**Hand-over after customer visit: six-axis robot arm with gripper**

The customer builds machine-tending cells and wants an arm that loads small lathes and mills. Today people do it, through a narrow door and in coolant mist. They need a six-axis industrial robot arm with a two-finger gripper, bolted to the floor, 10,000 a year.

What it must do:
- Carry 7 kg, gripper included, at 717 mm reach from the base axis to the wrist centre.
- Allow load moments of 16.6 N m on each of the first two wrist axes and 9.4 N m on the last.
- At 600 mm from the base axis, bring the wrist to any height from 0.7 to 1.2 m above the floor.
- Turn ±150° at the base.
- Reach 340°/s on the three main axes, 480°/s on the first two wrist axes and 900°/s on the last.
- Repeat within ±0.05 mm.
- Grip work 25 to 35 mm across and up to 3 kg, and turn it by 90° while the gripper points down.

Limits:
- The arm leans in between door frames, so it may be 260 mm wide, free leads apart.
- It has 260 mm square of floor to stand on.
- Everything together stays under 70 kg.
- The arm is sealed to IP67. The gripper need not be.

It must fit:
- Tool face to ISO 9409-1-31.5-4-M5.
- The customer's control cabinet: 200 V, 1.2 kVA, one cable with a size 16 B rectangular connector.
- Air at 5 bar from a 6 mm hose. Later tools need two switched air circuits and 24 V with signals near the wrist.

We are a foundry and machine shop with an assembly hall. We cut no bevel gears, and heat treatment of light alloys goes out.

The designer's answer:

**What the load asks of each joint**

The hardest pose is the arm stretched level. A load of 7 kg weighs 69 N, and 16.6 N m on the wrist lets its centre lie 16.6 / 69 = 0.24 m ahead of the bending axis, J5. I split the reach into 50 mm from the base axis to the shoulder axis, 330 mm of upper arm, and a forearm 335 mm long that lies 35 mm above the elbow axis. That gives 50 + 330 + √(335² + 35²) = 717 mm.

The load is then 0.91 m from the shoulder axis, J2, and asks 62 N m. The links add about 50 N m by estimate, so J2 holds about 112 N m. At the elbow, J3, the load asks 69 × 0.58 = 40 N m and the links about 13.

Repeatability chooses the reducers. With the flange 0.8 m from the base axis, three minutes of backlash in a planetary gearbox would let it wander 0.7 mm. I use strain wave units with their own crossed roller bearings on all six axes.

**A shoulder that passes the door**

The simplest shoulder puts the J2 motor in line with its reducer. The reducer's flange ends 79 mm from the middle, the motor is 134 mm long, and the other side needs 115 mm: 328 mm, against 260 allowed. So the motor lies across the shoulder, below the axis, and a toothed belt under the side cover drives the reducer. The shoulder is then 232 mm over its covers. J3 repeats this across the upper arm.

Both joints are forks. The reducer sits in one ear, and a hollow steel stub with a 50 × 65 × 7 bearing supports the link in the other. The stub's bore also carries the cables through the joint.

**Height from the floor**

On a low floor plate the shoulder axis would be at 330 mm, and at 600 mm out the wrist would top out near 0.71 m. A 620 mm pedestal lifts the axis to 950 mm, the middle of the wanted band. It doesn't move, so its mass loads no joint: it is cast iron from a sand mould, with 10 mm column walls, and is machined only at its two ends. Its foot is 230 mm across, draft included, and takes four M12 anchors.

**Keeping the wrist short**

A J6 motor ahead of the wrist would push the flange from 80 to about 170 mm from J5, and leave a 7 kg load only 70 mm beyond the flange instead of 160. So the J5 and J6 motors both lie across the forearm, facing opposite ways, about 12 mm apart. J6's belt turns a cross shaft on the J5 axis, and a pair of mitre gears takes the motion to the last reducer.

Those gears run at 8.7 m/s, so they are a bought, matched pair with ground spiral teeth. Shims set their backlash to 0.08 mm, which at 10 mm radius and after 50:1 is 0.55 minutes of arc at the flange.

**Motors against reducers**

The efficiencies are 0.96 for a belt, 0.75 for a reducer and 0.95 for the mitre gears.

- J1: 400 W, 50:1 and a 26 to 34 tooth belt give 60 N m. It lifts nothing. At full stretch and offset, the unit's 151 N m peak on about 9.5 kg m² (estimate) gives 16 rad/s², so full speed takes 0.5 s.
- J2: 600 W could give 118 N m, but the reducer's mean limit is 113. That is level with the 112 needed in the worst pose. The 178 N m peak leaves 66 for acceleration.
- J3: 61 N m against 53.
- J4 and J5: 150 W each give 0.48 × 50 × 40/32 × 0.72 = 21.6 N m against 16.6.
- J6: 150 W gives 11.7 N m against 9.4.

The belt ratios keep every motor under 6,000 rpm. J6 is closest: 5,926 rpm at 1000°/s, and about 5,990 while J5 also turns at full speed, as the cross shaft couples them. J3's and J6's reducers turn faster than grease allows and run in oil. The cabinet's amplifiers limit current, so that no reducer passes its peak torque.

**Castings and covers**

The moving links are hollow, with bores from several sides. Steel cores could not be drawn out of them, so pressure die casting is out, and sand moulds would be slow at 10,000 a year. I choose gravity die casting in A356 with sand cores, mostly 4 mm walls, 1.5° draft and 1.5 mm of stock on machined faces. T6 treatment is done outside, before machining.

The covers are open shells, which suits pressure die casting in A380 with 2 mm walls. Collars round their screws set the gasket squeeze. Lip seals close the joints.

**Stops**

J1 turns ±170°. A 12 mm steel pin in the base meets a steel dog under the shoulder 1° later. The drive's peak puts 151 / 0.0745 = 2.0 kN on the pin, 16 mm above its seat, or about 190 MPa. In a crash the pin is meant to bend and spare the castings. The load that it puts on its aluminium seat as it bends is still to be worked out. J2, J3 and J5 land on polyurethane. J4 and J6 have no stops and rely on the controller's limits.

**Twelve lines through two holes**

Leads outside the arm would catch on the door, so the harness runs inside. Ten motor leads, a tool lead and an air tube fill 41% of the 25 mm tube through J1. Six of them fill 42% of the 16.4 mm tube through J4. The plugs beyond the shoulder are slim, so that finished leads can be threaded from the base. At J3 the bundle makes one free turn that winds like a clock spring. The forearm holds two valves with four outlets and an M12 socket for 24 V and signals.

Above the base, only the gripper's lead runs outside, with a free loop at the wrist.

**Building and servicing it**

The order is pedestal, base with its drive, shoulder, then outward. Upper arm, elbow and wrist each go into a fork: the reducer enters through one ear, its output screws are driven through the other, and the stub follows. Motors sit on slotted plates to tighten the belts. Motors, reducers, belts, bearings, seals and the gripper are bought.

To renew the J4 belt, the forearm's lines must be unplugged and drawn back into the elbow. The encoders' backup cells are changed with the controller on, but with its emergency stop pressed, which cuts the motors' power and closes the brakes.

**Check against the brief**

Fingers for wet blocks and wet upright rounds, and a longer gripper loop, all asked for below, aren't in the model that follows yet, and they hold up its release.

- Payload of 7 kg: met within peak torque, but with no margin on J2's mean torque at full stretch and full offset. That pose is for passing through, not for long holding; whether the customer's work needs holding there is still to be asked. The links' 50 N m is an estimate, so it must be worked out from the model before release: above 51 N m, J2 needs a larger reducer to hold that pose for long.
- Reach: met, 717 mm.
- Wrist moments: met, 21.6, 21.6 and 11.7 N m rated.
- Heights at 600 mm out: met, 0.57 to 1.33 m.
- Base turn: met, ±170°.
- Speeds: met by the ratios, 380°/s at the slowest main axis, 545 at the slower of the next two, 1000 at the last. With the full load they are to be tested: 7 kg hanging at full offset and full reach puts 7 × 5.9² × 0.72 × 0.24 = 42 N m on J5 at 340°/s of the base, over its 39 N m peak. So 340°/s is missed in that pose: the controller must slow such moves, or J5 needs a stronger reducer if the customer can't accept that.
- Repeatability: to be tested.
- Work width: met, about 18 to 38 mm between the flat pads. In the fingers' grooves a 25 mm round needs the finger faces 21.5 mm apart, and they close to 20.
- Work of 3 kg: met dry, missed in part wet. Dry work must be held near its balance point. On blocks and upright rounds the pads hold 140 N, and twice the work's weight is 59 N. At the base's full 450°/s and 0.9 m out, though, the work pulls with 3 × 7.85² × 0.9 = 166 N, so there too the base must run slower. Coolant can bring the friction down to about 0.2, and with flat pads alone 2 × 100 N × 0.2 = 40 N isn't enough. So a 140° groove runs across each finger, between two pads, and holds round work by its shape. Its flanks lean by 20°, which gives 2 × 100 N × tan 20° = 73 N across the work's axis even without friction. Along the axis friction alone holds about 43 N. A round in the groove doesn't touch the pads, so I count on no more than this when it is dry either: wet or dry, such rounds must stay level and the base run slower still; this is to be tested. A 25 mm round must also lie 9 mm clear of the surface under it, to leave room for the fingertips. Wet blocks and wet upright rounds aren't held well enough: they need their own pairs of fingers, whose form has to be worked out from the customer's work.
- 90° turn with the gripper down: missed in part. The lead's loop allows 105° only with J5 bent beyond −35°. Where the forearm itself hangs steeper than 55°, 60° remains. Beyond about 120° of J5 the gripper can also touch the forearm at some J6 angles. The controller must hold these limits. The free loop must be made longer, until a steep forearm leaves 90° too; its length has to be tried at the wrist, and it may catch on the door more easily.
- Width: met, 232 mm. The gripper's loop can stand out further.
- Foot: met, 230 mm.
- Mass: met by estimate, 25 + 32 + 1 = 58 kg; to be weighed.
- IP67 for the arm: to be tested.
- Tool face, connector and hose: met, with four M5 threads on a 31.5 mm circle, a size 16 B connector and a push-in inlet for 6 mm hose.
- Air circuits, 24 V and signals: met by the two valves and the M12 socket, about 0.2 m behind J5, with the outlets plugged until needed.
- 1.2 kVA: to be tested on a real cycle, as the motors' ratings add up to 1.85 kW. If the cycle draws too much, the controller must keep the axes from speeding up together.

Two more risks remain. The castings' heavy places may hold voids, so the first ones get X-rayed. The J1 stop needs a crash test, and a crash at speed destroys the pin or the polyurethane stops, which are then renewed.

design.py (build123d, millimetres) builds the pieces and their assembly, and ends with product, the parts list, where each made piece names the folder of its shop programs. Part 1 of 5:

FILE: design.py
"""Six-axis handling arm, 7 kg payload and 717 mm reach, with a two-finger gripper, on a cast pedestal."""

import functools
import math
from bisect import bisect
from collections import defaultdict, namedtuple
from contextlib import contextmanager
from itertools import accumulate

from build123d import *


# ---------------------------------------------------------------- Axes and pose
# Every link is drawn with x forward, y to the robot's left and z up, as if all axes stood at zero.
J2_X, J2_Z = 50, 330
UPPER_ARM = 330
ELBOW_RISE = 35
FOREARM = 335
FLANGE_X = 80
POSE = dict(J1=-82, J2=-20, J3=-31, J4=0, J5=-79, J6=-15)
TRAVEL = dict(J1=(-170, 170), J2=(-100, 145), J3=(-70, 205), J4=(-190, 190), J5=(-125, 125), J6=(-360, 360))

# ---------------------------------------------------------------- Skin
# Rows of a loft: place along it, the section's two ends in the parting plane, its height over and under that plane, its fullness over and under.
# Outlines are bands round circles (two coordinates and a radius), counter-clockwise.
WALL, THIN_WALL, COVER_WALL = 4, 3.5, 2
STOCK, IRON_STOCK, SPOT = 1.5, 3, 1  # on the machined faces of castings, and on their spot faces
RIM = 5.5  # width of a cover's seat
RUBBER_SHEET, GASKET = 1, 0.8  # the covers' gaskets, free and squeezed by 20 %
FOAM_SHEET, FOAM = 3, 2  # the flat plates' closed-cell gaskets, free and squeezed by 33 %
EAR_SHEET, EAR_GASKET = 2, 1.3  # the shoulder covers are held at few places, so theirs are of soft closed-cell foam, squeezed by 35 %
COLLAR = {3: 5.8, 4: 6.6}  # a collar round each screw sets the squeeze, and the gasket passes inside it
DRAFT = 1.5
FIT, LEAD_IN = 0.04, 0.5  # clearance off a pilot and chamfer of a seat
PRESS, SHAFT_PRESS, SEAL_PRESS = 0.02, 0.005, 0.3  # interference of an outer ring (N7) or a dowel, of an inner ring (k5), and of rubber
HUB_PRESS = 0.01  # a hub's bore (N6), and a dowel's hole in cast iron, are this much under size
DOWEL_POSITION, CAST_DOWEL_POSITION = 0.02, 0.03  # the zone for the axes of a pilot and of the dowel hole beside it
SLIDE, FLOAT = 0.02, 0.3  # a support bearing slides on its stub (g6), clear of the shoulder, as the reducer locates the link
EDGE_BREAK = 0.3  # the mill breaks the rims of the castings' machined faces by this much
FORK_GAP = 2  # between the cast faces of a fork and of the link in it

PEDESTAL_H, PEDESTAL_FLANGE, PEDESTAL_FLANGE_T, PEDESTAL_CORNER = 620, 224, 23, 14
COLUMN, COLUMN_BEVEL, COLUMN_WALL, COLUMN_FILLET = 152, 21, 10, 4
COLUMN_RIB = 8  # stiffens the column inside each flange
WINDOW_W, WINDOW_H, WINDOW_R, WINDOW_EDGE = 58, 72, 20, 3
ANCHOR_PITCH = 180

FOOT, FOOT_T, FOOT_CORNER, FOOT_PITCH, FOOT_BLEND = 190, 18, 12, 160, 2
FOOT_DOWELS, FOOT_DOWEL = [(86, 64), (-66, -88)], (6, 20)  # places, diameter and length
FOOT_SLOT, FOOT_SLOT_ANGLE = 1, 45  # the second dowel only clocks the base, in a slot that runs this far each way on the line to the first
BASE_H, BASE_R, BASE_TOP_R = 170, 92, 88
BAND_H, BAND_STEP = 15, 0.8  # the band round the base's top is set in
BOX_X, BOX_HALF, BOX_H = 100, 65, 160  # the connector box at the rear
PANEL_W, PANEL_H, PANEL_T, PANEL_Z = 124, 140, 4, 82
HOOD_Y, HOOD_W, HOOD_H, HOOD_L, SOCKET_L, SOCKET_FLANGE, HOOD_LATCHES = -38, 43, 93, 62, 27, 4, (30, -30)
PAD_X, PAD_Z, PAD_W, PAD_H, LID_T = -14, 79, 78, 120, 3  # the battery box on the left

DRUM_Z, HUMP_Z = BASE_H + 1.5, 259
DRUM = [(DRUM_Z, -88, 88, 88, 88, 2, 2), (182, -87, 88, 87, 87, 2.05, 2.05), (200, -82, 87, 86, 86, 2.3, 2.3), (222, -70, 80, 85, 85, 3, 3),
        (243, -51, 64, 84, 84, 4, 4), (253, -40, 54, 83, 83, 4.5, 4.5), (HUMP_Z, -30, 46, 82, 82, 5, 5)]
FACET_X, FACET_ANGLE = 31, 38  # the flat slope on the shoulder's front: where it meets the hump's top, and how far it looks up
EAR = [(J2_X, J2_Z, 65), (5, 240, 47), (-34, 183, 10), (33, 183, 10)]
EAR_CROWN = [(J2_X, J2_Z, 47), (5, 243, 32), (-12, 214, 12), (16, 214, 12)]
EAR_IN, EAR_BOSS_IN, EAR_SEAT, EAR_OUT = 73, 55, 89, 115
CROWN_DISC = 90
EAR_SCREWS = [(-37, 188, 180), (39, 188, 330)]  # a cover's screws: place, and the way to the rim
EAR_BOSS_D, EAR_BOSS_H = 10, 20  # on the shoulder covers they sit on bosses
EAR_POSTS = [(25, 26), (-25, 26), (-25, -26), (25, -26), (0, 30)]  # the screws in the crown, from the J2 axis

BARREL_R = 65
ARM = [(8, -60, 60, 62, 62, 3.4, 4.5), (24, -62, 62, 61, 60, 3.4, 4.5), (42, -64, 64, 56, 56, 3.2, 4.5), (68, -66, 66, 50, 51, 3, 4.5),
       (88, -70, 70, 47, 51, 3, 4.2), (106, -88, 88, 44, 56, 2.8, 4), (126, -110, 110, 42, 66, 3.2, 4.4), (154, -128, 128, 44, 71, 5, 5.2),
       (200, -132, 132, 48, 68, 5.5, 5.5), (270, -132, 132, 54, 63, 5.5, 5.5), (UPPER_ARM, -132, 132, 59, 59, 5.5, 5.5)]
PRONG_R = 58
PRONG = [(0, UPPER_ARM, 56), (-24, 153, 43), (-4, 154, 44)]
PRONG_CROWN = [(0, UPPER_ARM - 4, 40), (-25, 155, 26), (-2, 156, 26)]
PRONG_IN, PRONG_SEAT, PRONG_OUT = 59, 88, 113
PRONG_SCREWS = [(51.5, 333, 3), (-51.5, 333, 177), (-60, 184, 180), (-36, 116.5, 252), (7, 116.5, 286), (37.5, 184, 0)]
CROTCH_Z, CROTCH_R = 218, 20
SWEEP = [(57, 62), (71, 80), (69, 260)]  # the room that the forearm needs as it rolls: radius, and place along it
SWEEP_FLOOR = 70.5  # from the folded forearm's axis to the flat floor of the scoop
SCOOP = [(160, 26, 46, 22), (105, 37, 38, 20), (45, 52, 16, 14), (30, 62, 15, 14)]  # its tail: height, floor, half width, corner
BACK_SCOOP = [(10, 224), (-80, 180)]  # the fork's floor falls away to the rear: x, z

ELBOW_SEAT, ELBOW_FACE, ELBOW_HALF = -47, 85, 49
ELBOW = [(x, low, high, ELBOW_HALF, ELBOW_HALF, 5.5, 5.5) for x, low, high in ((ELBOW_SEAT, -41, 96), (-10, -43, 97), (25, -40, 96), (48, -32, 94), (66, -20, 91), (ELBOW_FACE, -18, 88))]
ELBOW_BACK = [(x, low, high, half, half, n, n) for x, low, high, half, n in ((-83, -27, 50, 37, 4.5), (-79, -32, 60, 42, 4.8), (-70, -36, 74, 46, 5), (-58, -39, 88, 48.5, 5.5), (ELBOW_SEAT - GASKET, -41, 96, ELBOW_HALF, 5.5))]
ELBOW_SCREWS = [(37, 81, 50), (-37, 81, 130), (-37, -26, 230), (37, -26, 310)]
ELBOW_HUB_R, ELBOW_HUB = 45, PRONG_IN - FORK_GAP

FOREARM_X = ELBOW_FACE + 1
NOSE_R, FOREARM_CROWN = 43, 3
NOSE_X = FOREARM + 3  # the nose's round lies ahead of the J5 axis, so that the gasket has a land between the nose screw and the J5 bores
CHEEK = [(NOSE_X, 0, NOSE_R), (FOREARM_X + 7, 44, 6), (FOREARM_X + 7, -44, 6)]
CHEEK_CROWN = [(NOSE_X, 0, 31), (140, 28, 8), (140, -28, 8)]
CHEEK_BOSS_IN, CHEEK_IN, CHEEK_SEAT, CHEEK_OUT = 28, 36.5, 44, 58
CHEEK_SCREWS = [(NOSE_X + 39, 0, 0), (305, 39.5, 90), (202, 42.5, 90), (98, 45, 90), (98, -45, 270), (202, -42.5, 270), (305, -39.5, 270)]
FORK_X = 258
TOOL_SOCKET_X, SILENCER_X, VALVE_X, FITTING_Z, CEILING = 160, 204, 120, 49.5, 44
EQUIPMENT_HOLES, EQUIPMENT_Z = [(240, 10), (240, -10)], 47.5  # tapped, for a user's brackets

WRIST_R, WRIST_HALF = 40, CHEEK_BOSS_IN - FORK_GAP
RING_D, RING_FROM, RING_TO = 70, 54, 75
ADAPTER_D, ADAPTER_T = 50, 14
GRIPPER_W, GRIPPER_D, GRIPPER_H, GUIDE_W, GUIDE_T, GRIPPER_BOX, GRIPPER_PILOT = 84, 60, 39, 92, 9, 16, 12
FINGER_L, FINGER_W, FINGER_T, FINGER_TIP, FINGER_GAP, JAW_STROKE = 80, 20, 16, 9, 40, 10
GRIPPER_LEAD_AT, GRIPPER_GLAND = (38, 10), 6  # where the lead leaves the side of the gripper's controller
GRIPPER_LOOP = [(48, -43, -3), (97, 6, -2), (82, 38, 20)]  # corners of its free loop, from that side
VEE_AT, VEE_W, VEE_LEAN, VEE_R = 59, 14, 20, 5  # the groove across each finger for round work: place, width, lean of its flanks and radius of its bottom
GRIP_PAD, PAD_OFF_VEE = (18, 10, 1), 15  # rubber on each finger's inner face, on both sides of the groove and clear of a 35 mm round in it
JAW_LUG_T, JAW_LUG_H, JAW_SCREWS = 6, 17, (4.5, 12.5)  # each finger is rebated for its jaw's lug

# The tool flange mates ISO 9409-1-31.5-4-M5: bolt circle, pilot, recess and dowel.
ISO_PCD, ISO_PILOT, ISO_RECESS, ISO_DOWEL = 31.5, 40, 20, 5

# ---------------------------------------------------------------- Drives, all of them
# Housed strain wave units: size, ratio, greatest mean and repeated peak torque, mass, flange diameter and thickness, its screws (circle, angles, thread), body diameter, depth from the seat to the output face,
# output diameter, its screws, the recess for the input cap, the O-ring's bore, the teeth's pitch diameter, how far the output stands out.
# Their maker houses them to this arm's sizes; the torques are those of the gear sets inside, and the flat sets bear less than the cups.
# J3's and J6's turn faster than grease allows, and run in oil; J2's and J5's are greased through a plug.
# J6's output is closed and runs on through its lip seal, so the tool flange and all its holes lie outside the oil.
OUTPUT_PROUD = 2  # an output face stands out of its unit's body
Reducer = namedtuple("Reducer", "size ratio rated peak grams od flange pcd angles m body depth out out_pcd out_angles out_m recess ring pd proud", defaults=(OUTPUT_PROUD,))
J2_UNIT = Reducer("25 high-torque", 80, 113, 178, 1500, 107, 10, 96, 8, 5, 86, 34, 68, 42, 8, 6, 66, 83, 63.5)
J3_UNIT = Reducer("20 high-torque", 80, 61, 96, 980, 93, 10, 82, 8, 5, 72, 26, 58, 38, 8, 5, 60, 66, 50.8)
J5_UNIT = Reducer("20 flat", 50, 24, 39, 380, 72, 5, 66, 8, 3, 60, 18, 53, 26, tuple(range(60, 301, 40)), 3, 54, 57, 50.8)
J6_UNIT = Reducer("17 flat", 50, 18, 23, 280, 63, 5, 56, (45, 75, 105, 135, 225, 255, 285, 315), 3, 50, 19.5, ISO_PILOT, ISO_PCD, 8, 2.5, 44, 47, 43.2, 4.5)
# Hollow units: as above, with the length and diameter of the pilot behind the seat, the free bore, and the input end with its bolt circle. They come closed, and greased for life.
Hollow = namedtuple("Hollow", "size ratio rated peak grams od flange pcd angles m body depth out out_pcd out_angles out_m back pilot bore end end_d end_pcd")
J1_UNIT = Hollow("32 flat", 50, 75, 151, 2300, 128, 8, 119, 12, 4, 110, 20, 90, 42, tuple(range(-30, 211, 30)), 5, 12, 100, 29, 15.5, 42, 35.5)  # its bearing takes 290 N m of tilt
J4_UNIT = Hollow("17", 50, 26, 34, 1000, 84, 7, 74, tuple(range(0, 360, 30)), 3, 64, 20, 54, 40, 12, 3, 28.5, 64, 19, 35.5, 32, 25.5)
UNITS = dict(J1=J1_UNIT, J2=J2_UNIT, J3=J3_UNIT, J4=J4_UNIT, J5=J5_UNIT, J6=J6_UNIT)
LUBRICATION = dict(J1=("grease", 4800), J2=("grease", 5600), J3=("oil", 10000), J4=("grease", 7300), J5=("grease", 6500), J6=("oil", 10000))  # and the input speed that it allows
DOWELS = dict(J1=(5, 12, 90), J2=(5, 12, 90), J3=(4, 10, 90), J4=(3, 8, 0), J5=(3, 8, 180), J6=(3, 8, 270))  # one clocks each output: diameter, length, angle
# No anvil reaches behind a hollow unit's output, so its dowel is pressed into the link and slides into the output, which spares the crossed roller bearing.

# Servo motors: square face, length with brake and encoder, flange thickness, pilot and its height, screws, shaft.
Motor = namedtuple("Motor", "watts torque grams face length flange pilot pilot_h pcd m shaft")
LARGE_MOTOR = Motor(400, 1.27, 1400, 60, 112, 8, 50, 3, 70, 4, 14)
LONG_MOTOR = LARGE_MOTOR._replace(watts=600, torque=1.91, grams=1800, length=134)
SMALL_MOTOR = Motor(150, 0.48, 640, 40, 97, 5, 30, 2.5, 45, 3, 8)
ENCODER_L = 24
# Each motor has two angled plugs that latch: length, width and height of the body, and length and width of the insert.
PLUGS, PLUG_INSERT = dict(Power=(24, 15, 13, 16, 10), Encoder=(20, 12, 10, 14, 8)), 5
LATCH_T, LATCH_W, LATCH_BARB, LATCH_RAMP = 0.6, 3, 0.4, 1.1  # the insert's end walls spring, and each has a barb
# The leads beyond the shoulder end in slim straight plugs, which pass the cable tubes; their motors take an angled socket in each angled plug's place.
SLIM_PLUGS, SLIM_JOINTS = dict(Power=11, Encoder=9), ("J3", "J4", "J5", "J6")  # diameters
SLIM_L, SLIM_NOSE, SOCKET_MOUTH, SOCKET_FOOT = 18, 8, -4, 1.5
MOTORS = dict(Large=LARGE_MOTOR, Long=LONG_MOTOR, Small=SMALL_MOTOR)
MOTOR_OF = dict(J1="Large", J2="Long", J3="Large", J4="Small", J5="Small", J6="Small")
BELT_EFFICIENCY, GEAR_EFFICIENCY, MITRE_EFFICIENCY = 0.96, 0.75, 0.95
# Motor plates: thickness, screw thread, the slots' spacing along and across them.
Plate = namedtuple("Plate", "t m along across")
LARGE_PLATE, SMALL_PLATE, SLOT = Plate(4, 4, 24, 74), Plate(3, 3, 22, 54), 3
J2_SLOTS = [(20, 38), (-20, 38), (-14, -36.5), (14, -36.5)]  # the shoulder's plate has its screws clear of the slanting belt: x and z from the motor

# Belts: pitch, width, pitch line over the pulley, back, groove width and depth; a pulley's toothed face and rim; the belt's middle over the motor's flange.
Profile = namedtuple("Profile", "pitch width pld back groove depth face rim plane")
HTD5, HTD3 = Profile(5, 9, 0.57, 1.1, 3, 2.2, 10.5, 1.8, 10), Profile(3, 6, 0.38, 0.8, 2, 1.3, 7, 1, 8)
BELT_PLAY, GROOVE_FLARE = 0.5, 14  # between a belt and a rim, and the lean of a groove's flanks
Stage = namedtuple("Stage", "profile driver driven teeth")
STAGES = dict(J1=Stage(HTD5, 26, 34, 53), J2=Stage(HTD5, 26, 28, 74), J3=Stage(HTD5, 26, 22, 94),
              J4=Stage(HTD3, 32, 40, 64), J5=Stage(HTD3, 32, 40, 108), J6=Stage(HTD3, 45, 32, 145))
J2_MOTOR_Z, J3_MOTOR_X = 223, -17
# The mitre gears run at up to 8.7 m/s, so they are a matched pair with hardened and ground spiral teeth.
MITRE_MODULE, MITRE_TEETH, MITRE_D, MITRE_FRONT, MITRE_WEB, MITRE_BACK = 1, 20, 21.2, 8, 14, 18  # lengths from the cones' apex
MITRE_HUB, MITRE_MEAN_CONE, MITRE_SPIRAL, MITRE_BACKLASH = 12, 12, 35, 0.08  # the backlash is 0.55 minutes of arc at the flange
# A wave washer holds the cross shaft back from the apex on a shim, with 20 N against an inward thrust of 14 N at most.
# The J6 input shaft also bears its wave generator's thrust, which reverses in braking, so it lies between a shim and a pack of shims.
# The shims come from 0.1 to 0.5 thick in steps of 0.02, and are chosen at assembly for the backlash, the tooth contact and the end float.
SHIM = (13.5, 15.9, 0.3)  # bore, outside, thickness
SHIM_PACK, END_FLOAT = 3, 0.02  # the shims in the pack, and the play that they leave
WAVE, WAVE_FITTED, WAVE_FREE = (12.8, 15.6, 0.2), 0.9, 1.9  # bore, outside and sheet; its heights

# Shafts in two bearings: bearing (bore, outside, width), length between the hubs, hub lengths at the inner and outer end, hub diameter, key length, collar diameter, the seal on the collar.
# A belt-driven input shaft has its second bearing in the unit's output, beyond the wave generator: that bearing, and how far it lies from the collar.
# A mitre gear's shaft has room for shims or a wave washer at its snap ring and at its shoulder.
# The bearings are 6001, 698, 695 and the narrow 688 W4; those on the stubs are 6810 and 6806; all are 2RS.
Spindle = namedtuple("Spindle", "bearing span inner outer hub key collar seal tail reach at_ring at_lip", defaults=(None, None, 0, 0, 0))
ARM_SPINDLE = Spindle((12, 28, 8), 14.5, 14, 12.8, 18.5, 10, 16, (16, 28, 4), (8, 16, 4), 24)
J5_SPINDLE = Spindle((8, 19, 6), 9, 8, 8, 12.5, 6, 10.5, None, (5, 13, 4), 13)
J6_SPINDLE = Spindle((8, 16, 4), 35, 8, MITRE_BACK - MITRE_FRONT, 12.5, 6, 10, at_ring=SHIM[2], at_lip=SHIM_PACK * SHIM[2] + END_FLOAT)
CROSS_SPINDLE = Spindle((8, 16, 4), 27, MITRE_BACK - MITRE_FRONT, 8.5, 12.5, 6, 10, (10, 16, 4), at_ring=WAVE_FITTED, at_lip=SHIM[2])
# Input caps: their unit and shaft, flange thickness, boss diameter, where the inner hub ends, the shoulder over the outer bearing.
Cap = namedtuple("Cap", "unit spindle t boss start lip")
CAPS = dict(J2=Cap(J2_UNIT, ARM_SPINDLE, 6, 36, -2, 1.5), J3=Cap(J3_UNIT, ARM_SPINDLE, 6, 36, -2, 1.5),
            J5=Cap(J5_UNIT, J5_SPINDLE, 3, 26, -2.5, 1), J6=Cap(J6_UNIT, J6_SPINDLE, 3, 22, -4, 1))
PORTS = dict(J2=[(0, 26.5)], J3=[(0, 26.5), (0, -26.5)], J5=[(23.5, 0)], J6=[])  # plugs in the caps: for grease, or to fill and drain the oil
OIL_WAYS, OIL_WAY_D = [(0, 18), (0, -18)], 4  # the J6 gear shares the oil of the mitre gears, which is filled at the wrist's back
# Support stubs: bearing, seal (bore, outside, width), bore, flange diameter and thickness, screws, length of the seal track.
Stub = namedtuple("Stub", "bearing seal bore od t pcd angles m track")
ARM_STUB = Stub((50, 65, 7), (55, 68, 6), 44, 88, 6, 76, tuple(range(0, 360, 60)), 4, 15)
WRIST_STUB = Stub((30, 42, 7), (35, 45, 4), 16, 54, 4, 46, 6, 3, 12.5)
STUB_WALL = 6  # the wall that a stub is screwed to
SEALS = dict(J1=(110, 120, 4), J2=(86, 100, 6), J3=(72, 82, 5), J4=(64, 74, 4), J5=(60, 68, 4), J6=(40, 47, 4))
OUTPUT_WALL = dict(J1=11, J2=8, J3=6, J4=6, J5=4, J6=3.7)  # under the heads of the output screws
END_CAP = (52, 4)  # closes the holes through which the J1 and J4 output screws are driven
TUBES = dict(J1=(28, 25, 34, 50, 0), J4=(18.4, 16.4, 30, 66, 5.5))  # cable tubes: outside, bore, flange, length behind and beyond it
TUBE_FLANGE, TUBE_COLLAR, TUBE_PRESS = 2, 3, 0.1  # a tube's collar is pressed into the mouth of its unit's output, and the link traps its flange on that output
BUFFER_D, BUFFER_H, J3_STOP_R, J3_STOP_ANGLE = 15, 9, 60, 25
# The stops of J2, J3 and J5 bear a drive's peak torque and an arm that sinks with its brake lifted; a crash at speed crushes them, and they are then renewed.
OVERRUN, CRUSH = 1, 1  # degrees from the end of an axis's travel to its stop, and on until the stop bears the drive
BUFFER_SEAT, BUFFER_M, BUFFER_STUD, LUG_R = ELBOW_HALF - 1.2, 6, 9, 6.5  # J3's buffers land in hollow lugs
BUMPER_T, STEM_D, STEM_L = 4, 5, 3.5  # those of J2 and J5 are pushed in by a stem and struck on their face
# J1's stop is a tough steel pin in the base's front, met by a steel dog that is let into the shoulder's rear. It bears the drive's peak, 2 kN, unbent.
J1_STOP_R, STOP_PIN, STOP_PIN_SUNK = 74.5, (12, 60), 41
DOG_W, DOG_L, DOG_T, DOG_CORNER, DOG_PLAY = 14, 48, 10, 6, 0.1  # the slot for the dog's foot, and the play that comes off the foot
DOG_NOSE_H, DOG_SCREWS, DOG_HEADS = 7, [(0, 17), (0, -17)], 5.4
J2_STOP_Y, J2_FRONT_STOP, J2_REAR_STOP = 47, (26, 3), -28  # the front one lies down the slope and over it, the rear one at this x on the hump's top
J5_STOP_X = 70  # where the wrist ring lands, from the J5 axis
MARK_D, MARK_DEPTH, MARK_EDGE = 3, 0.5, 4  # zero marks: a drilled dot on each side of a joint
DRAIN_D, DRAIN_ANGLE = 6, 125  # empties the well in the base's top
SADDLES, SADDLE_AT = dict(Large=(22, 14), Small=(19, 20)), (0, -35)  # the harness is tied down in each link: the tie's bore and height, and its place on the J2 stub
EAR_POST, POST_STUD = 25, 6  # lengths of the hexagon posts and of their studs
SPIGOT_D, SPIGOT_RING = 10, 7.5  # the valve block's outlets pass through the forearm's wall, each in an O-ring
RING_LEAD, RING_LEAD_ANGLE = 1.8, 14  # their bores open inward to 10.9, wider than the free rings; ISO 3601-2 has 15 degrees
SPIGOT_GROOVE = (2.2, 2.1)  # where a ring's groove starts, beyond that lead-in, and its width
HOLDER_W, HOLDER_H, HOLDER_D, CELL_D, CELL_L = 60, 110, 29, 26, 50  # four IEC R14 cells
HOLDER_SCREWS, HOLDER_FLOOR = [(0, 38), (0, -38)], HOLDER_D - CELL_D - 0.2
BOARD_T, BATTERY_BOARD, TOOL_BOARD, BOARD_EDGE = 1.6, (36, 60), (46, 26), 4
BATTERY_BOARD_AT, TOOL_BOARD_AT = (34, 88), (127, -20, -28)
BOTTOM = [(84, 45, 7), (45, 84, 7), (-45, 84, 7), (-86, 54, 10), (-86, -54, 10), (-45, -84, 7), (45, -84, 7), (84, -45, 7)]
BOTTOM_SCREWS, BOTTOM_T, BOTTOM_RECESS = [corner[:2] for corner in BOTTOM], 1.5, 6

# ---------------------------------------------------------------- Standard sizes
PITCH = {2.5: 0.45, 3: 0.5, 4: 0.7, 5: 0.8, 6: 1, 8: 1, 10: 1.5, 12: 1}  # M8 and M12 are the fine threads of plugs and fittings
CLEAR = {2.5: 2.9, 3: 3.4, 4: 4.5, 5: 5.5, 6: 6.6, 10: 11, 12: 13.5}
HEAD = {2.5: (4.5, 2), 3: (5.5, 2.5), 4: (7, 3), 5: (8.5, 4), 6: (10, 5), 10: (16, 8), 12: (18, 10)}  # ISO 4762: diameter, key
WASHER = {3: (7, 0.5), 4: (9, 0.8)}  # ISO 7089: diameter, thickness
KEY = {8: (2, 1.2, 1), 12: (4, 2.5, 1.8), 14: (5, 3, 2.3)}  # DIN 6885: width, depth in the shaft and in the hub
SHAFT_CLIP = {8: (7.6, 0.8), 12: (11.5, 1), 14: (13.4, 1)}  # DIN 471: groove, thickness
CLIP_LUGS, CLIP_RECESS = {8: (3.2, 15.5), 12: (3.3, 20), 14: (3.5, 22)}, 1.5  # DIN 471: height of the lugs and the room to fit them, and that room's depth in a pulley
BORE_RING = {16: (16.8, 1.2, 1.75), 19: (19.8, 1.2, 1.75), 28: (29.2, 1.5, 2.3)}  # snap rings SB, without lugs: groove, thickness, width


# ================================================================ Shapes that several pieces share
UP = (Align.CENTER, Align.CENTER, Align.MIN)
DOWN = (Align.CENTER, Align.CENTER, Align.MAX)
SIDE = Plane.XZ  # a sketch on it reads (x, z); its normal is -y
UPRIGHT_X = Plane((0, 0, 0), x_dir=(0, 0, 1), z_dir=(1, 0, 0))  # a loft along z, parted across x
UPRIGHT_Y = Plane((0, 0, 0), x_dir=(0, 0, 1), z_dir=(0, 1, 0))  # a loft along z, parted across y
SLOPE = math.tan(math.radians(DRAFT))


def polar(r, angle, u=0, v=0):
    return u + r * math.cos(math.radians(angle)), v + r * math.sin(math.radians(angle))


def bolt_circle(d, angles, u=0, v=0):
    """Points on a circle, at the given angles or evenly spaced, half a step off the axes."""
    angles = [(k + 0.5) * 360 / angles for k in range(angles)] if isinstance(angles, int) else angles
    return [polar(d / 2, a, u, v) for a in angles]


def corners(w, h, u=0, v=0):
    return [(u + a * w / 2, v + b * h / 2) for a, b in ((1, 1), (-1, 1), (-1, -1), (1, -1))]


def oblong(w, h, r, u=0, v=0):
    """The circles of a rounded rectangle."""
    return [(*p, r) for p in corners(w - 2 * r, h - 2 * r, u, v)]


def outline(circles, grow=0):
    """The face within a band drawn round the circles."""
    circles = [(u, v, r + grow) for u, v, r in circles]
    pairs = list(zip(circles, circles[1:] + circles[:1]))
    normals = [math.degrees(math.atan2(b[1] - a[1], b[0] - a[0]) - math.acos((a[2] - b[2]) / math.dist(a[:2], b[:2]))) for a, b in pairs]
    edges = []
    for k, (a, b) in enumerate(pairs):
        start, turn = normals[k - 1], (normals[k] - normals[k - 1]) % 360
        edges.append(Edge.make_three_point_arc(*(polar(a[2], start + turn * f, *a[:2]) for f in (0, 0.5, 1))))
        edges.append(Edge.make_line(polar(a[2], normals[k], *a[:2]), polar(b[2], normals[k], *b[:2])))
    return Face(Wire(edges))


def slab(circles, levels, plane=SIDE, ruled=True):
    """A loft of one outline through levels (height above the plane, growth)."""
    if len(levels) == 2 and levels[0][1] == levels[1][1]:
        return Solid.extrude(plane.offset(levels[0][0]) * outline(circles, levels[0][1]), plane.z_dir * (levels[1][0] - levels[0][0]))
    return Solid.make_loft([plane.offset(h) * outline(circles, grow).outer_wire() for h, grow in levels], ruled)


def rod(d, start, end, end_d=None):
    """A cylinder or cone between two points."""
    way = Vector(end) - Vector(start)
    at = Plane(start, z_dir=way)
    return Solid.make_cone(d / 2, end_d / 2, way.length, at) if end_d else Solid.make_cylinder(d / 2, way.length, at)


def block(xs, ys, zs):
    return Solid.make_box(*(abs(b - a) for a, b in (xs, ys, zs)), Plane((min(xs), min(ys), min(zs))))


def section(x, y0, y1, over, under, n_over, n_under):
    """The outline across X at x. n: 2 an ellipse, 6 nearly square. Both halves lean in from the parting by the draft."""
    y, wide, edges = (y0 + y1) / 2, (y1 - y0) / 2, []
    for high, n in ((over, n_over), (-under, n_under)):
        lean = SLOPE * abs(high)
        turns = [k * math.pi / 400 for k in range(401)]
        rise = [abs(math.sin(t)) ** (2 / n) if 0 < k < 400 else 0 for k, t in enumerate(turns)]
        fine = [Vector(x, y + (wide - lean * r) * math.copysign(abs(math.cos(t)) ** (2 / n), math.cos(t)), high * r) for t, r in zip(turns, rise)]
        run = [0, *accumulate((b - a).length for a, b in zip(fine, fine[1:]))]
        spots = [(bisect(run, s := run[-1] * k / 12) - 1, s) for k in range(1, 12)]
        points = [fine[0], *(fine[i] + (fine[i + 1] - fine[i]) * ((s - run[i]) / (run[i + 1] - run[i])) for i, s in spots), fine[-1]]
        ways = [Vector(0, -lean, way * high).normalized() * (run[-1] / 12) for way in (1, -1)]
        edges.append(Edge.make_spline(points, ways, parameters=list(range(13)), scale=False))
    return Wire(edges)


def even(rows):
    """Rows at even steps, on curves that pass through the given ones and never overshoot them."""
    steps = [math.hypot(b[0] - a[0], max(abs(v - u) for u, v in zip(a[1:5], b[1:5]))) for a, b in zip(rows, rows[1:])]
    rates = [[(v - u) / h for u, v in zip(a, b)] for a, b, h in zip(rows, rows[1:], steps)]
    slopes = [rates[0], *([2 * p * q / (p + q) if p * q > 0 else 0 for p, q in zip(a, b)] for a, b in zip(rates, rates[1:])), rates[-1]]
    out, count = [], max(round(sum(steps) / 15), 10)
    for i in range(count):
        s, k = i * sum(steps) / (count - 1), 0
        while k < len(steps) - 1 and s > steps[k]:
            s, k = s - steps[k], k + 1
        t, h = s / steps[k], steps[k]
        out.append([(1 + 2 * t) * (1 - t) ** 2 * a + t * (1 - t) ** 2 * h * p + t * t * (3 - 2 * t) * b + t * t * (t - 1) * h * q
                    for a, b, p, q in zip(rows[k], rows[k + 1], slopes[k], slopes[k + 1])])
    return out


def body(rows, at, wall=0, ends=(0, 0), barrel=0):
    """A smooth solid through the rows; with wall, the room inside it. ends lengthens it; barrel closes it round."""
    near = [(rows[max(k - 1, 0)], rows[min(k + 1, len(rows) - 1)]) for k in range(len(rows))]
    inset = [[wall * min(math.hypot(1, (b[i] - a[i]) / (b[0] - a[0])), 2) for i in (1, 2, 3, 4)] for a, b in near]
    rows = [[r[0], r[1] + d[0], r[2] - d[1], r[3] - d[2], r[4] - d[3], *r[5:]] for r, d in zip(rows, inset)]
    rows[0][0] -= ends[0]
    rows[-1][0] += ends[1]
    if barrel:
        x, y0, y1, over, under, *n = rows[-1]
        rows += [[x + polar(barrel - wall, a)[1], y0, y1, polar(over, a)[0], polar(under, a)[0], *n] for a in range(7, 85, 7)]
    return Solid.make_loft([at * section(*r) for r in even(rows)])


def pillow(rim, crown, height, wall=0):
    """A cover's body on z = 0, rising from its rim over a rounded bevel to a flat crown; with wall, the room under it."""
    bevel = [(0, 0), (0.07, 0.3), (0.28, 0.58), (0.61, 0.83), (1, 1)]
    rings = [[tuple(p + (q - p) * t for p, q in zip(a, b)) for a, b in zip(rim, crown)] for t, _ in bevel]
    return Solid.make_loft([Pos(0, 0, height * h - wall) * outline(ring, -wall).outer_wire() for ring, (_, h) in zip(rings, bevel)])


def span(stage):
    """The distance between the pulleys at which a stage's belt is taut."""
    r1, r2 = (n * stage.profile.pitch / math.tau for n in (stage.driven, stage.driver))
    c = length = stage.teeth * stage.profile.pitch
    for _ in range(20):
        a = math.asin((r1 - r2) / c)
        c = (length - r1 * (math.pi + 2 * a) - r2 * (math.pi - 2 * a)) / (2 * math.cos(a))
    return c


# ================================================================ Machined features
# Each is cut from one side of its piece. A place is the two other coordinates in the order x, y, z; a level is counted outward on that side.
Flat = namedtuple("Flat", "name us vs level")
Seat = namedtuple("Seat", "name at top steps cored", defaults=(True,))  # steps: diameter, level of its floor, whether it is a fit
Pocket = namedtuple("Pocket", "name at w h r top bottom outside", defaults=[False])
Slot = namedtuple("Slot", "name ends d top depth")
Drilled = namedtuple("Drilled", "name places d top depth kind", defaults=("through",))  # through, counterbore, reamed, dowel (reamed blind), or bored from a cored hole
Tapped = namedtuple("Tapped", "name places m top depth through", defaults=(False,))
BackChamfer = namedtuple("BackChamfer", "name places d level length angle")  # at the far mouth of a through hole
# Holes that slant or lie too deep for the mill are drilled in a jig, each into a seat whose z points outward.
Jigged = namedtuple("Jigged", "name seats d depth tapped", defaults=(False,))
# A turned piece: where it starts, then its outside and inside as (diameter, end) and its grooves as (diameter, start, width).
Round = namedtuple("Round", "start outside inside grooves inner_grooves edge", defaults=((), (), (), 0.3))
POINT, JIG_POINT = math.tan(math.radians(20)), math.tan(math.radians(31))  # a 140 and a 118 degree drill


def on(side, at, level, spin=0):
    """The place on a side of a piece, with z pointing outward."""
    k, sign = "XYZ".index(side[1]), 1 if side[0] == "+" else -1
    origin, normal = [*at[:k], sign * level, *at[k:]], [sign * (i == k) for i in range(3)]
    return Plane(origin, x_dir=(0, 1, 0) if k == 0 else (1, 0, 0), z_dir=normal).location * Rot(0, 0, spin)


def facing(at, angle):
    """A place whose z looks forward, raised by the angle."""
    return Pos(*at) * Rot(0, 90 - angle, 0)


def spun(points):
    """The solid that a closed profile of (radius, z) sweeps about z."""
    return Solid.revolve(Face(Wire.make_polygon([(r, 0, z) for r, z in points])), 360, Axis.Z)


def seat_room(seat, stock=0):
    """What a stepped bore takes away; with stock, what its core leaves free in the casting."""
    top = seat.top + 2 * STOCK
    points, mouth = [(0, top)], seat.top
    for k, (d, floor, fit) in enumerate(seat.steps):
        r, floor = d / 2 - stock, floor + stock * (k < len(seat.steps) - 1)
        lead = [(r + LEAD_IN, top), *[(r + LEAD_IN, mouth)] * (k == 0), (r, mouth - LEAD_IN)]
        points += [*(lead if fit and not stock else [(r, top)]), (r, floor)]
        top = mouth = floor
    return spun([*points, (0, top)])


def tap_drill(hole):
    """Diameter and full depth of the drill under a thread."""
    return hole.m - PITCH[hole.m], hole.depth + (2 * PITCH[hole.m] + 0.2 if hole.through else 2 * PITCH[hole.m])


def blind_hole(d, depth, drill, deep, point=POINT):
    """A tapped or reamed hole, and the drilled one that runs on under it."""
    return spun([(0, 0), (d / 2, 0), (d / 2, -depth), (drill / 2, -depth), (drill / 2, -deep), (0, -deep - point * drill / 2)])


def cutters(side, cut):
    if isinstance(cut, Flat):
        ends = [on(side, at, level).position for at, level in zip(zip(cut.us, cut.vs), (cut.level, cut.level + 5 * STOCK))]
        return [block(*zip(*ends))]
    if isinstance(cut, Seat):
        return [on(side, cut.at, 0) * seat_room(cut)]
    if isinstance(cut, Pocket):
        return [slab(oblong(cut.w, cut.h, cut.r), [(cut.bottom, 0), (cut.top + STOCK, 0)], Plane(on(side, cut.at, 0)))]
    if isinstance(cut, BackChamfer):
        wide = cut.d + 2 * (cut.length + LEAD_IN) * math.tan(math.radians(cut.angle))
        return [on(side, at, cut.level) * rod(wide, (0, 0, -LEAD_IN), (0, 0, cut.length), cut.d) for at in cut.places]
    if isinstance(cut, Slot):
        mouth = Plane(on(side, CENTRE, cut.top))
        ends = [mouth.to_local_coords(on(side, at, cut.top).position) for at in cut.ends]
        return [slab([(end.X, end.Y, cut.d / 2) for end in ends], [(-cut.depth, 0), (STOCK, 0)], mouth)]
    if isinstance(cut, Drilled) and cut.kind == "dowel":
        shape = blind_hole(cut.d, cut.depth, cut.d - 0.2, cut.depth + 1)
    elif isinstance(cut, Drilled):
        shape = rod(cut.d, (0, 0, 2 * STOCK * (cut.kind == "counterbore")), (0, 0, -cut.depth - 0.5 * (cut.kind == "through")))
    else:
        d, deep = tap_drill(cut)
        shape = rod(cut.m, (0, 0, 0), (0, 0, -deep)) if cut.through else blind_hole(cut.m, cut.depth, d, deep)
    return [on(side, at, cut.top) * shape for at in cut.places]


def jig_drill(hole):
    """Diameter and full depth of a jig's drill."""
    return (hole.d - PITCH[hole.d], hole.depth + 2 * PITCH[hole.d]) if hole.tapped else (hole.d, hole.depth)


def machine(cuts, jigged=()):
    """Takes the listed faces, seats, pockets and holes out of the piece that is being built."""
    for side, features in cuts.items():
        for cut in features:
            add(cutters(side, cut), mode=Mode.SUBTRACT)
    for hole in jigged:
        d, deep = jig_drill(hole)
        shape = blind_hole(hole.d, hole.depth, d, deep, JIG_POINT) if hole.tapped else spun([(0, STOCK), (d / 2, STOCK), (d / 2, -deep), (0, -deep - JIG_POINT * d / 2)])
        add([seat * shape for seat in hole.seats], mode=Mode.SUBTRACT)


def core_seats(cuts):
    """Cores the large bores of the casting that is being built, leaving their stock."""
    for side, features in cuts.items():
        for cut in features:
            if isinstance(cut, Seat) and cut.cored:
                add(on(side, cut.at, 0) * seat_room(cut, STOCK), mode=Mode.SUBTRACT)


def contour(start, steps, edge, way=1):
    """Steps as a line of (radius, z), with every standing corner chamfered. way is 1 outside and -1 in a bore."""
    points = []
    for k, (d, end) in enumerate(steps):
        before, after = (min(edge, way * (d - steps[i][0]) / 2) if 0 <= i < len(steps) else edge for i in (k - 1, k + 1))
        points += [(d / 2 - way * before, start), (d / 2, start + before)] if before > 0.1 else [(d / 2, start)]
        points += [(d / 2, end - after), (d / 2 - way * after, end)] if after > 0.1 else [(d / 2, end)]
        start = end
    return points


def half_section(shape):
    """The sketch that a turned piece is revolved from."""
    inside = contour(shape.start, shape.inside, shape.edge, -1) or [(0, shape.start), (0, shape.outside[-1][1])]
    with BuildSketch(Plane.XZ) as half:
        Polygon(*contour(shape.start, shape.outside, shape.edge), *inside[::-1], align=None)
        for grooves, side in ((shape.grooves, Align.MIN), (shape.inner_grooves, Align.MAX)):
            for d, start, width in grooves:
                with Locations((d / 2, start)):
                    Rectangle(2, width, align=(side, Align.MIN), mode=Mode.SUBTRACT)
    return half.sketch


J2_AT, J3_AT, J4_AT, J5_AT, CENTRE = (J2_X, J2_Z), (0, UPPER_ARM), (0, ELBOW_RISE), (FOREARM, 0), (0, 0)
J1_SEAT = BASE_H - J1_UNIT.depth
J2_SEAT, J3_SEAT = EAR_SEAT - 20, PRONG_SEAT - 20
J4_SEAT, J5_SEAT, J6_SEAT = 73, CHEEK_BOSS_IN + STUB_WALL, RING_FROM
J2_OUT, J3_OUT, J5_OUT = J2_SEAT - J2_UNIT.depth, J3_SEAT - J3_UNIT.depth, J5_SEAT - J5_UNIT.depth
J4_OUT, J6_OUT = J4_SEAT + J4_UNIT.depth, J6_SEAT + J6_UNIT.depth
J6_FLOOR = J6_SEAT - J6_UNIT.flange - CAPS["J6"].t
SHOULDER_FLOOR, SHOULDER_HUB, FOREARM_BACK = BASE_H + 7, BASE_H + OUTPUT_WALL["J1"], J4_OUT + OUTPUT_WALL["J4"]
MOTOR_AT = dict(
    J1=(-span(STAGES["J1"]), 0),
    J2=(J2_X - math.sqrt(span(STAGES["J2"]) ** 2 - (J2_Z - J2_MOTOR_Z) ** 2), J2_MOTOR_Z),
    J3=(J3_MOTOR_X, UPPER_ARM - math.sqrt(span(STAGES["J3"]) ** 2 - J3_MOTOR_X ** 2)),
    J4=(0, ELBOW_RISE - span(STAGES["J4"])),
    J5=(FOREARM - span(STAGES["J5"]), 0),
    J6=(FOREARM - span(STAGES["J6"]), 0))
J1_MOTOR_FACE = J1_SEAT - J1_UNIT.end - BELT_PLAY - HTD5.width / 2 - HTD5.plane
J4_MOTOR_FACE = J4_SEAT - J4_UNIT.end - BELT_PLAY - HTD3.width / 2 - HTD3.plane
WRIST_MOTOR_FACE = CHEEK_SEAT - 1.5
J1_PLATE_SEAT, J4_PLATE_SEAT = J1_MOTOR_FACE + LARGE_PLATE.t, J4_MOTOR_FACE + SMALL_PLATE.t
DECK, BULKHEAD = J1_SEAT - 11, J4_SEAT - 10  # underside of the base's deck, and inside of the elbow's front wall
BASE_RUN, BASE_SADDLE_X = (-43, 70), -83  # the harness leaves the connector at this y and z
ELBOW_RUN, ELBOW_SADDLE_Z = -31, 44  # and rises in the elbow at this y
J2_RUN, J3_RUN = (-seat - STUB_WALL - ARM_STUB.t - SADDLES[size][1] for seat, size in ((EAR_IN, "Large"), (PRONG_IN, "Small")))  # it passes J2 and J3 through their stubs
# Beyond its tie in the right prong it makes one free turn round the J3 axis, which winds up like a clock spring as the forearm rises.
ARM_SADDLE_AT = (31, 270)
J3_LOOP = [(ARM_SADDLE_AT[0], 235), (ARM_SADDLE_AT[0], 362), (-32, 362), (-42, 240), (15, 240), J3_AT]
PANEL_RIM = 7  # the connector plate's seat at each side of the base's window, which clears the socket's insert
PANEL_SCREWS = [*corners(PANEL_W - 12, PANEL_H - 12, 0, PANEL_Z), (0, PANEL_Z + PANEL_H / 2 - 6), (0, PANEL_Z - PANEL_H / 2 + 6)]
LID_SCREWS = corners(PAD_W - 8, PAD_H - 20, PAD_X, PAD_Z)
SOCKET_SCREWS = corners(32, 103)  # a size 16 B bulkhead housing to EN 175301-801
AIR_INLET, EARTH_STUD = (42, 44), (18, 34)
CLIP_AT, CLIP_SEAT = (97, 24), FITTING_Z + 1
AIR_OUTLETS, VALVE_SCREWS = corners(14, 14, VALVE_X, 0), [(VALVE_X, 18), (VALVE_X, -18)]
J3_STOP = polar(J3_STOP_R, J3_STOP_ANGLE)
TOOL_BOARD_HOLES = [(way * (TOOL_BOARD[0] / 2 - BOARD_EDGE), BOARD_EDGE - TOOL_BOARD[1] / 2) for way in (1, -1)]
TOOL_BOARD_SCREWS = [(TOOL_BOARD_AT[0] + u, TOOL_BOARD_AT[2] + v) for u, v in TOOL_BOARD_HOLES]
BATTERY_BOARD_HOLES = corners(*(size - 2 * BOARD_EDGE for size in BATTERY_BOARD))


def slots(plate, at=CENTRE):
    return corners(plate.along, plate.across, *at)


def places(screws):
    return [s[:2] for s in screws]


def across(at, d, y0, y1, end_d=None):
    """A round boss along y."""
    return rod(d, (at[0], y0, at[1]), (at[0], y1, at[1]), end_d)


def prism(circles, y0, y1, grow=0, end_grow=None):
    """An outline in x and z, drawn along y."""
    return slab(circles, [(-y0, grow), (-y1, grow if end_grow is None else end_grow)])


def output_steps(joint, unit, face, out):
    """Seal seat, room for the unit's body and pilot for its output, in the link that a unit drives."""
    return [(SEALS[joint][1], face - SEALS[joint][2] - 0.5, True), (unit.body + 1, out + OUTPUT_PROUD - 0.5, False), (unit.out, out, True)]


def support_steps(stub, face, through):
    """Seal seat, bearing seat and opening, in the link that turns on a stub."""
    ring = face + FORK_GAP + STUB_WALL - stub.track
    return [(stub.seal[1], ring + 0.3, True), (stub.bearing[1] - PRESS, ring - stub.bearing[2], True), (stub.bearing[1] - 4, through, False)]


def bolts(part, at=CENTRE):
    return bolt_circle(part.pcd, part.angles, *at)


def output_bolts(unit):
    return bolt_circle(unit.out_pcd, unit.out_angles)


def dowel_at(joint):
    return polar(UNITS[joint].out / 2 - 4.5, DOWELS[joint][2])


def output_holes(joint, face):
    """The holes for an output's screws and dowel, in the link that it drives."""
    unit, wall = UNITS[joint], OUTPUT_WALL[joint] + SPOT
    dowel_hole = DOWELS[joint][0] - PRESS * isinstance(unit, Hollow)
    return [Drilled(f"{joint} output screws", output_bolts(unit), CLEAR[unit.out_m], face, wall), Drilled(f"{joint} dowel", [dowel_at(joint)], dowel_hole, face, wall, "reamed")]


def spot_faces(joint, level):
    unit = UNITS[joint]
    return Drilled(f"{joint} screw seats", output_bolts(unit), HEAD[unit.out_m][0] + 1, level + SPOT, SPOT, "counterbore")


def stop_boss(seat, d, depth, root_d):
    return seat * rod(d, (0, 0, 0), (0, 0, -depth), root_d)


STOP_ANGLES = {joint: (low - OVERRUN, high + OVERRUN) for joint, (low, high) in TRAVEL.items()}
FACET = facing((FACET_X, 0, HUMP_Z), FACET_ANGLE)
STOP_PIN_AT, DOG_AT = (J1_STOP_R, 0), (-J1_STOP_R, 0)
DOG_NOSE = round(2 * polar(J1_STOP_R, STOP_ANGLES["J1"][1])[1] - STOP_PIN[0], 1)
J2_BUMPERS = [facing((J2_REAR_STOP, J2_STOP_Y, HUMP_Z), -STOP_ANGLES["J2"][0]), FACET * Pos(J2_FRONT_STOP[0], J2_STOP_Y, J2_FRONT_STOP[1])]
J2_LANDS = [Rot(0, -angle, 0) * Pos(-J2_X, 0, -J2_Z) * seat * Pos(0, 0, BUMPER_T) * Rot(180, 0, 0) for seat, angle in zip(J2_BUMPERS, STOP_ANGLES["J2"])]
J5_BUMPERS = [Pos(FOREARM, 0, 0) * Rot(0, -angle, 0) * on(side, (J5_STOP_X, 0), -RING_D / 2 - BUMPER_T) for side, angle in zip(("+Z", "-Z"), STOP_ANGLES["J5"])]
STEM_HOLE = STEM_L + 0.5


# ================================================================ Pedestal
DOWEL_SUNK = 2 * FOOT_DOWEL[0]
FLANGE_SPAN = (-PEDESTAL_FLANGE / 2 - 4, PEDESTAL_FLANGE / 2 + 4)
PEDESTAL_CUTS = {
    "-Z": [Flat("floor face", FLANGE_SPAN, FLANGE_SPAN, 0), Drilled("anchor holes", corners(ANCHOR_PITCH, ANCHOR_PITCH), CLEAR[12], 0, PEDESTAL_FLANGE_T)],
    "+Z": [Flat("robot face", FLANGE_SPAN, FLANGE_SPAN, PEDESTAL_H), Tapped("foot screws", corners(FOOT_PITCH, FOOT_PITCH), 10, PEDESTAL_H, PEDESTAL_FLANGE_T, True),
           Drilled("dowel holes", [(y, -x) for x, y in FOOT_DOWELS], FOOT_DOWEL[0] - HUB_PRESS, PEDESTAL_H, DOWEL_SUNK, "dowel")]}


def column_section(wall=0):
    """A square on its corner with the corners bevelled; the two bevels on the parting are ridged for draft."""
    half = COLUMN_BEVEL / math.sqrt(2) - wall * math.tan(math.pi / 8)
    far = (COLUMN - COLUMN_BEVEL) / math.sqrt(2) - wall
    side = [(far, -half), (far + half * SLOPE, 0), (far, half), (half, far), (-half, far)]
    with BuildSketch() as column:
        Polygon(*side, *((-x, -y) for x, y in side), align=None)
        fillet([v for v in column.vertices() if abs(v.Y) > 1], 6)
    return column.sketch


def pedestal_flange(end):
    """The lower flange, from its inner face to a drafted face at end."""
    half = PEDESTAL_FLANGE / 2
    with BuildPart() as flange:
        with BuildSketch() as plan:
            side = [(half, -half), (half + half * SLOPE, 0), (half, half)]
            Polygon(*side, *((-x, -y) for x, y in side), align=None)
            fillet([v for v in plan.vertices() if abs(v.Y) > 1], PEDESTAL_CORNER)
        extrude(amount=half, both=True)
        with BuildSketch(Plane.YZ):
            side = [(half + 1, end), (half + 1, PEDESTAL_FLANGE_T)]
            Polygon((0, end + math.copysign(half * SLOPE, end)), *side, *((-y, z) for y, z in side[::-1]), align=None)
        extrude(amount=PEDESTAL_FLANGE, both=True, mode=Mode.INTERSECT)
    return flange.part

@functools.cache
def pedestal_pattern():
    flange = pedestal_flange(-IRON_STOCK)
    with BuildPart() as pattern:
        extrude(column_section(), amount=PEDESTAL_H)
        add(flange)
        mirror(flange, about=Plane.XY.offset(PEDESTAL_H / 2))
        fillet([edge for face in pattern.faces().filter_by(Plane.XY) for root in face.inner_wires() for edge in root.edges()], COLUMN_FILLET)
    return pattern.part


def window_core():
    """It reaches from the column's axis to its face, and flares to round the window's edge."""
    with BuildPart() as core:
        with BuildSketch():
            RectangleRounded(WINDOW_W, WINDOW_H, WINDOW_R)
        extrude(amount=COLUMN / 2)
        with Locations((0, 0, COLUMN / 2)):
            Box(COLUMN, COLUMN, 1, align=UP)
        fillet([edge for face in core.faces() for rim in face.inner_wires() for edge in rim.edges()], WINDOW_EDGE)
        split(bisect_by=Plane.XY.offset(COLUMN / 2), keep=Keep.BOTTOM)
    return core.part


@functools.cache
def pedestal_core(windows=True):
    window = window_core()
    with BuildPart() as core:
        extrude(Plane.XY.offset(-60) * column_section(COLUMN_WALL), amount=PEDESTAL_H + 120)
        for z in (PEDESTAL_FLANGE_T, PEDESTAL_H - PEDESTAL_FLANGE_T - COLUMN_RIB):
            extrude(Plane.XY.offset(z) * (column_section() - column_section(COLUMN_WALL + COLUMN_RIB)), amount=COLUMN_RIB, mode=Mode.SUBTRACT)
        for turn in (45, 135, 225, 315) * windows:
            add(Pos(0, 0, PEDESTAL_H / 2) * Rot(0, 0, turn) * Rot(90, 0, 0) * window)
    return core.part


def make_pedestal():
    with BuildPart() as pedestal:
        add(pedestal_pattern())
        add(pedestal_core(), mode=Mode.SUBTRACT)
        machine(PEDESTAL_CUTS)
    return pedestal.part


# ================================================================ Base
BATTERY_AT, BATTERY_FLOOR = (PAD_X, PAD_Z), FOOT / 2 - HOLDER_D
BATTERY_SCREWS = [(PAD_X + u, PAD_Z + v) for u, v in HOLDER_SCREWS]
WELL_FLOOR, FOOT_DOWEL_DEPTH = J1_SEAT + STOCK, FOOT_DOWEL[1] - DOWEL_SUNK + 1
STOP_BOSS_D, STOP_BOSS_H = 24, STOP_PIN_SUNK + 5
FOOT_BEAD = 3  # a bead inside the foot feeds its corners from the gate
BASE_SADDLE = on("-Z", (BASE_SADDLE_X, BASE_RUN[0]), -BASE_RUN[1] - SADDLES["Large"][1], 90)
BASE_CUTS = {
    "-Z": [Flat("mounting face", (-BOX_X - 4, FOOT / 2 + 2), (-FOOT / 2 - 2, FOOT / 2 + 3), 0),
           Drilled("foot holes", corners(FOOT_PITCH, FOOT_PITCH), CLEAR[10], 0, FOOT_T),
           Drilled("dowel hole", FOOT_DOWELS[:1], FOOT_DOWEL[0], 0, FOOT_DOWEL_DEPTH, "dowel"),
           Slot("dowel slot", [polar(way * FOOT_SLOT, FOOT_SLOT_ANGLE, *FOOT_DOWELS[1]) for way in (1, -1)], FOOT_DOWEL[0] + SLIDE, 0, FOOT_DOWEL_DEPTH),
           Drilled("motor plate seats", slots(LARGE_PLATE, MOTOR_AT["J1"]), 14, STOCK - J1_PLATE_SEAT, STOCK, "counterbore"),
           Drilled("bottom plate collars", BOTTOM_SCREWS, 8, STOCK + FOAM - BOTTOM_RECESS, STOCK, "counterbore"),
           Tapped("bottom plate screws", BOTTOM_SCREWS, 4, FOAM - BOTTOM_RECESS, 10)],
    "+Z": [Seat("J1 unit seat", CENTRE, WELL_FLOOR, [(J1_UNIT.od + 1, J1_SEAT, False), (J1_UNIT.pilot, DECK - 1, True)]),
           Tapped("J1 unit screws", bolts(J1_UNIT), J1_UNIT.m, J1_SEAT, 7),
           Drilled("stop pin seat", [STOP_PIN_AT], STOP_PIN[0], WELL_FLOOR, STOP_PIN_SUNK, "dowel"), Drilled("way for a drift under the stop pin", [STOP_PIN_AT], 8, WELL_FLOOR, STOP_BOSS_H)],
    "-X": [Flat("connector face", (-BOX_HALF - 6, BOX_HALF + 6), (-2, BOX_H + 1), BOX_X), Tapped("connector plate screws", PANEL_SCREWS, 4, BOX_X, 7.5)],
    "+Y": [Flat("battery face", (-FOOT / 2, FOOT / 2), (-2, PAD_Z + PAD_H / 2 + 2), FOOT / 2), Tapped("lid screws", LID_SCREWS, 3, FOOT / 2, 7),
           Tapped("holder screws", BATTERY_SCREWS, 3, BATTERY_FLOOR, 6, True)]}
BASE_JIG = [Jigged("motor plate screws", [on("-Z", at, -J1_PLATE_SEAT) for at in slots(LARGE_PLATE, MOTOR_AT["J1"])], 4, 9, True),
            Jigged("harness saddle", [BASE_SADDLE], 4, 6, True),
            Jigged("drain", [Rot(0, 0, DRAIN_ANGLE) * on("+X", (0, WELL_FLOOR + DRAIN_D / 2 - 0.5), BASE_TOP_R + 1.5)], DRAIN_D, 10),
            Jigged("J1 zero mark", [on("-X", (0, BASE_H - MARK_EDGE), BASE_TOP_R)], MARK_D, MARK_DEPTH)]


@functools.cache
def base_casting():
    pad_top, inside = PAD_Z + PAD_H / 2 + 1, BASE_R - WALL - 1
    band_r, band_z = BASE_TOP_R + BAND_H * SLOPE, BASE_H - BAND_H
    with BuildPart() as room:
        Cone(inside, BASE_TOP_R - WALL, WELL_FLOOR - 6, align=UP)
        Cylinder(BASE_R, FOOT_T, align=UP, mode=Mode.SUBTRACT)
        Cone(inside - FOOT_BEAD, inside - FOOT_BEAD - 0.5, FOOT_T, align=UP)
        add(slab(oblong(70, 2 * (BOX_HALF - WALL), 10, 44 - BOX_X), [(0, 0), (WELL_FLOOR - 6, 0)], Plane.XY))
        add(slab(oblong(PANEL_W - 2 * PANEL_RIM, PANEL_H - 24, 10), [(BOX_X - 20, 0), (BOX_X + 5, 0)], Plane(on("-X", (0, PANEL_Z), 0))))
        with Locations((0, 0, DECK)):  # the deck is thicker under the unit
            Cylinder(J1_UNIT.od / 2 + 1, 20, align=UP, mode=Mode.SUBTRACT)
        add([rod(12, (x, y, J1_PLATE_SEAT - STOCK), (x, y, WELL_FLOOR), 16) for x, y in slots(LARGE_PLATE, MOTOR_AT["J1"])], mode=Mode.SUBTRACT)
        add(slab(oblong(30, 10, 4.5, 10), [(0, 0), (-10, 0)], Plane(BASE_SADDLE)), mode=Mode.SUBTRACT)
        add(slab([(x, 0, STOP_BOSS_D / 2) for x in (J1_STOP_R, BASE_R)], [(WELL_FLOOR - STOP_BOSS_H, 0), (WELL_FLOOR, 0)], Plane.XY), mode=Mode.SUBTRACT)
        add([rod(10, (-BOX_X - 5, y, z), (13 - BOX_X, y, z)) for y, z in PANEL_SCREWS], mode=Mode.SUBTRACT)
        add(prism(oblong(HOLDER_W, HOLDER_H, 4, *BATTERY_AT), BATTERY_FLOOR - THIN_WALL, FOOT, WALL), mode=Mode.SUBTRACT)
        add([across(at, 8, FOOT / 2 - 12, FOOT) for at in LID_SCREWS] + [across(at, 8, BATTERY_FLOOR - 6, FOOT) for at in BATTERY_SCREWS], mode=Mode.SUBTRACT)
        add(prism(oblong(HOLDER_W, HOLDER_H, 4, *BATTERY_AT), BATTERY_FLOOR, FOOT, 0.4))
        add(prism(oblong(HOLDER_W - 12, HOLDER_H - 48, 6, *BATTERY_AT), BATTERY_FLOOR - 10, FOOT))
        add([rod(16, (x, y, 0), (x, y, FOOT_T + 2)) for x, y in BOTTOM_SCREWS[3:5]], mode=Mode.SUBTRACT)
        add(slab(BOTTOM, [(-5, 0.5), (BOTTOM_RECESS, 0.5)], Plane.XY))
        add([rod(COLLAR[4], (x, y, BOTTOM_RECESS - FOAM - STOCK), (x, y, BOTTOM_RECESS)) for x, y in BOTTOM_SCREWS], mode=Mode.SUBTRACT)
    with BuildPart() as base:
        add(slab(oblong(FOOT, FOOT, FOOT_CORNER), [(-STOCK, 0), (FOOT_T, -0.6)], Plane.XY))
        fillet(base.edges().group_by(Axis.Z)[-1], 1.5)
        with BuildSketch(Plane.XZ) as drum:
            toe = BASE_R + FOOT_BLEND
            Polygon((0, 0), (toe + 0.5, 0), (toe, FOOT_T), (BASE_R, FOOT_T), (band_r + BAND_STEP, band_z - BAND_STEP), (band_r, band_z), (BASE_TOP_R, BASE_H), (0, BASE_H), align=None)
            fillet(drum.vertices().sort_by_distance((BASE_R, FOOT_T))[0], FOOT_BLEND)
        revolve()
        with BuildSketch(Plane.YZ.offset(-BOX_X - STOCK)) as box:
            with Locations((0, -STOCK)):
                Trapezoid(2 * BOX_HALF + 8, BOX_H + STOCK, 90 - DRAFT, align=(Align.CENTER, Align.MIN))
            fillet(box.vertices().group_by(Axis.Y)[-1], 8)
        extrude(amount=BOX_X - 30)
        with BuildSketch(SIDE.offset(-FOOT / 2 - STOCK)) as pad:
            with Locations((PAD_X, -STOCK)):
                Trapezoid(PAD_W + 8, pad_top + STOCK, 90 - DRAFT, align=(Align.CENTER, Align.MIN))
            fillet(pad.vertices().group_by(Axis.Y)[-1], 6)
        extrude(amount=40)
        add(rod(2 * (BASE_TOP_R - WALL) - 2, (0, 0, WELL_FLOOR), (0, 0, BASE_H + 1), 2 * (BASE_TOP_R - WALL)), mode=Mode.SUBTRACT)
        add(room.part, mode=Mode.SUBTRACT)
        core_seats(BASE_CUTS)
    return base.part


def make_base():
    with BuildPart() as base:
        add(base_casting())
        machine(BASE_CUTS, BASE_JIG)
    return base.part


# ================================================================ Shoulder
HUB_Z = BASE_H - 7  # the lower face of the hub that holds the J1 seal
DOG_HOLES = [(DOG_AT[0] + u, v) for u, v in DOG_SCREWS]
J2_PLATE_SCREWS = [(MOTOR_AT["J2"][0] + u, J2_MOTOR_Z + v) for u, v in J2_SLOTS]
EAR_SPAN = ((-50, J2_X + 68), (BASE_H, J2_Z + 68))
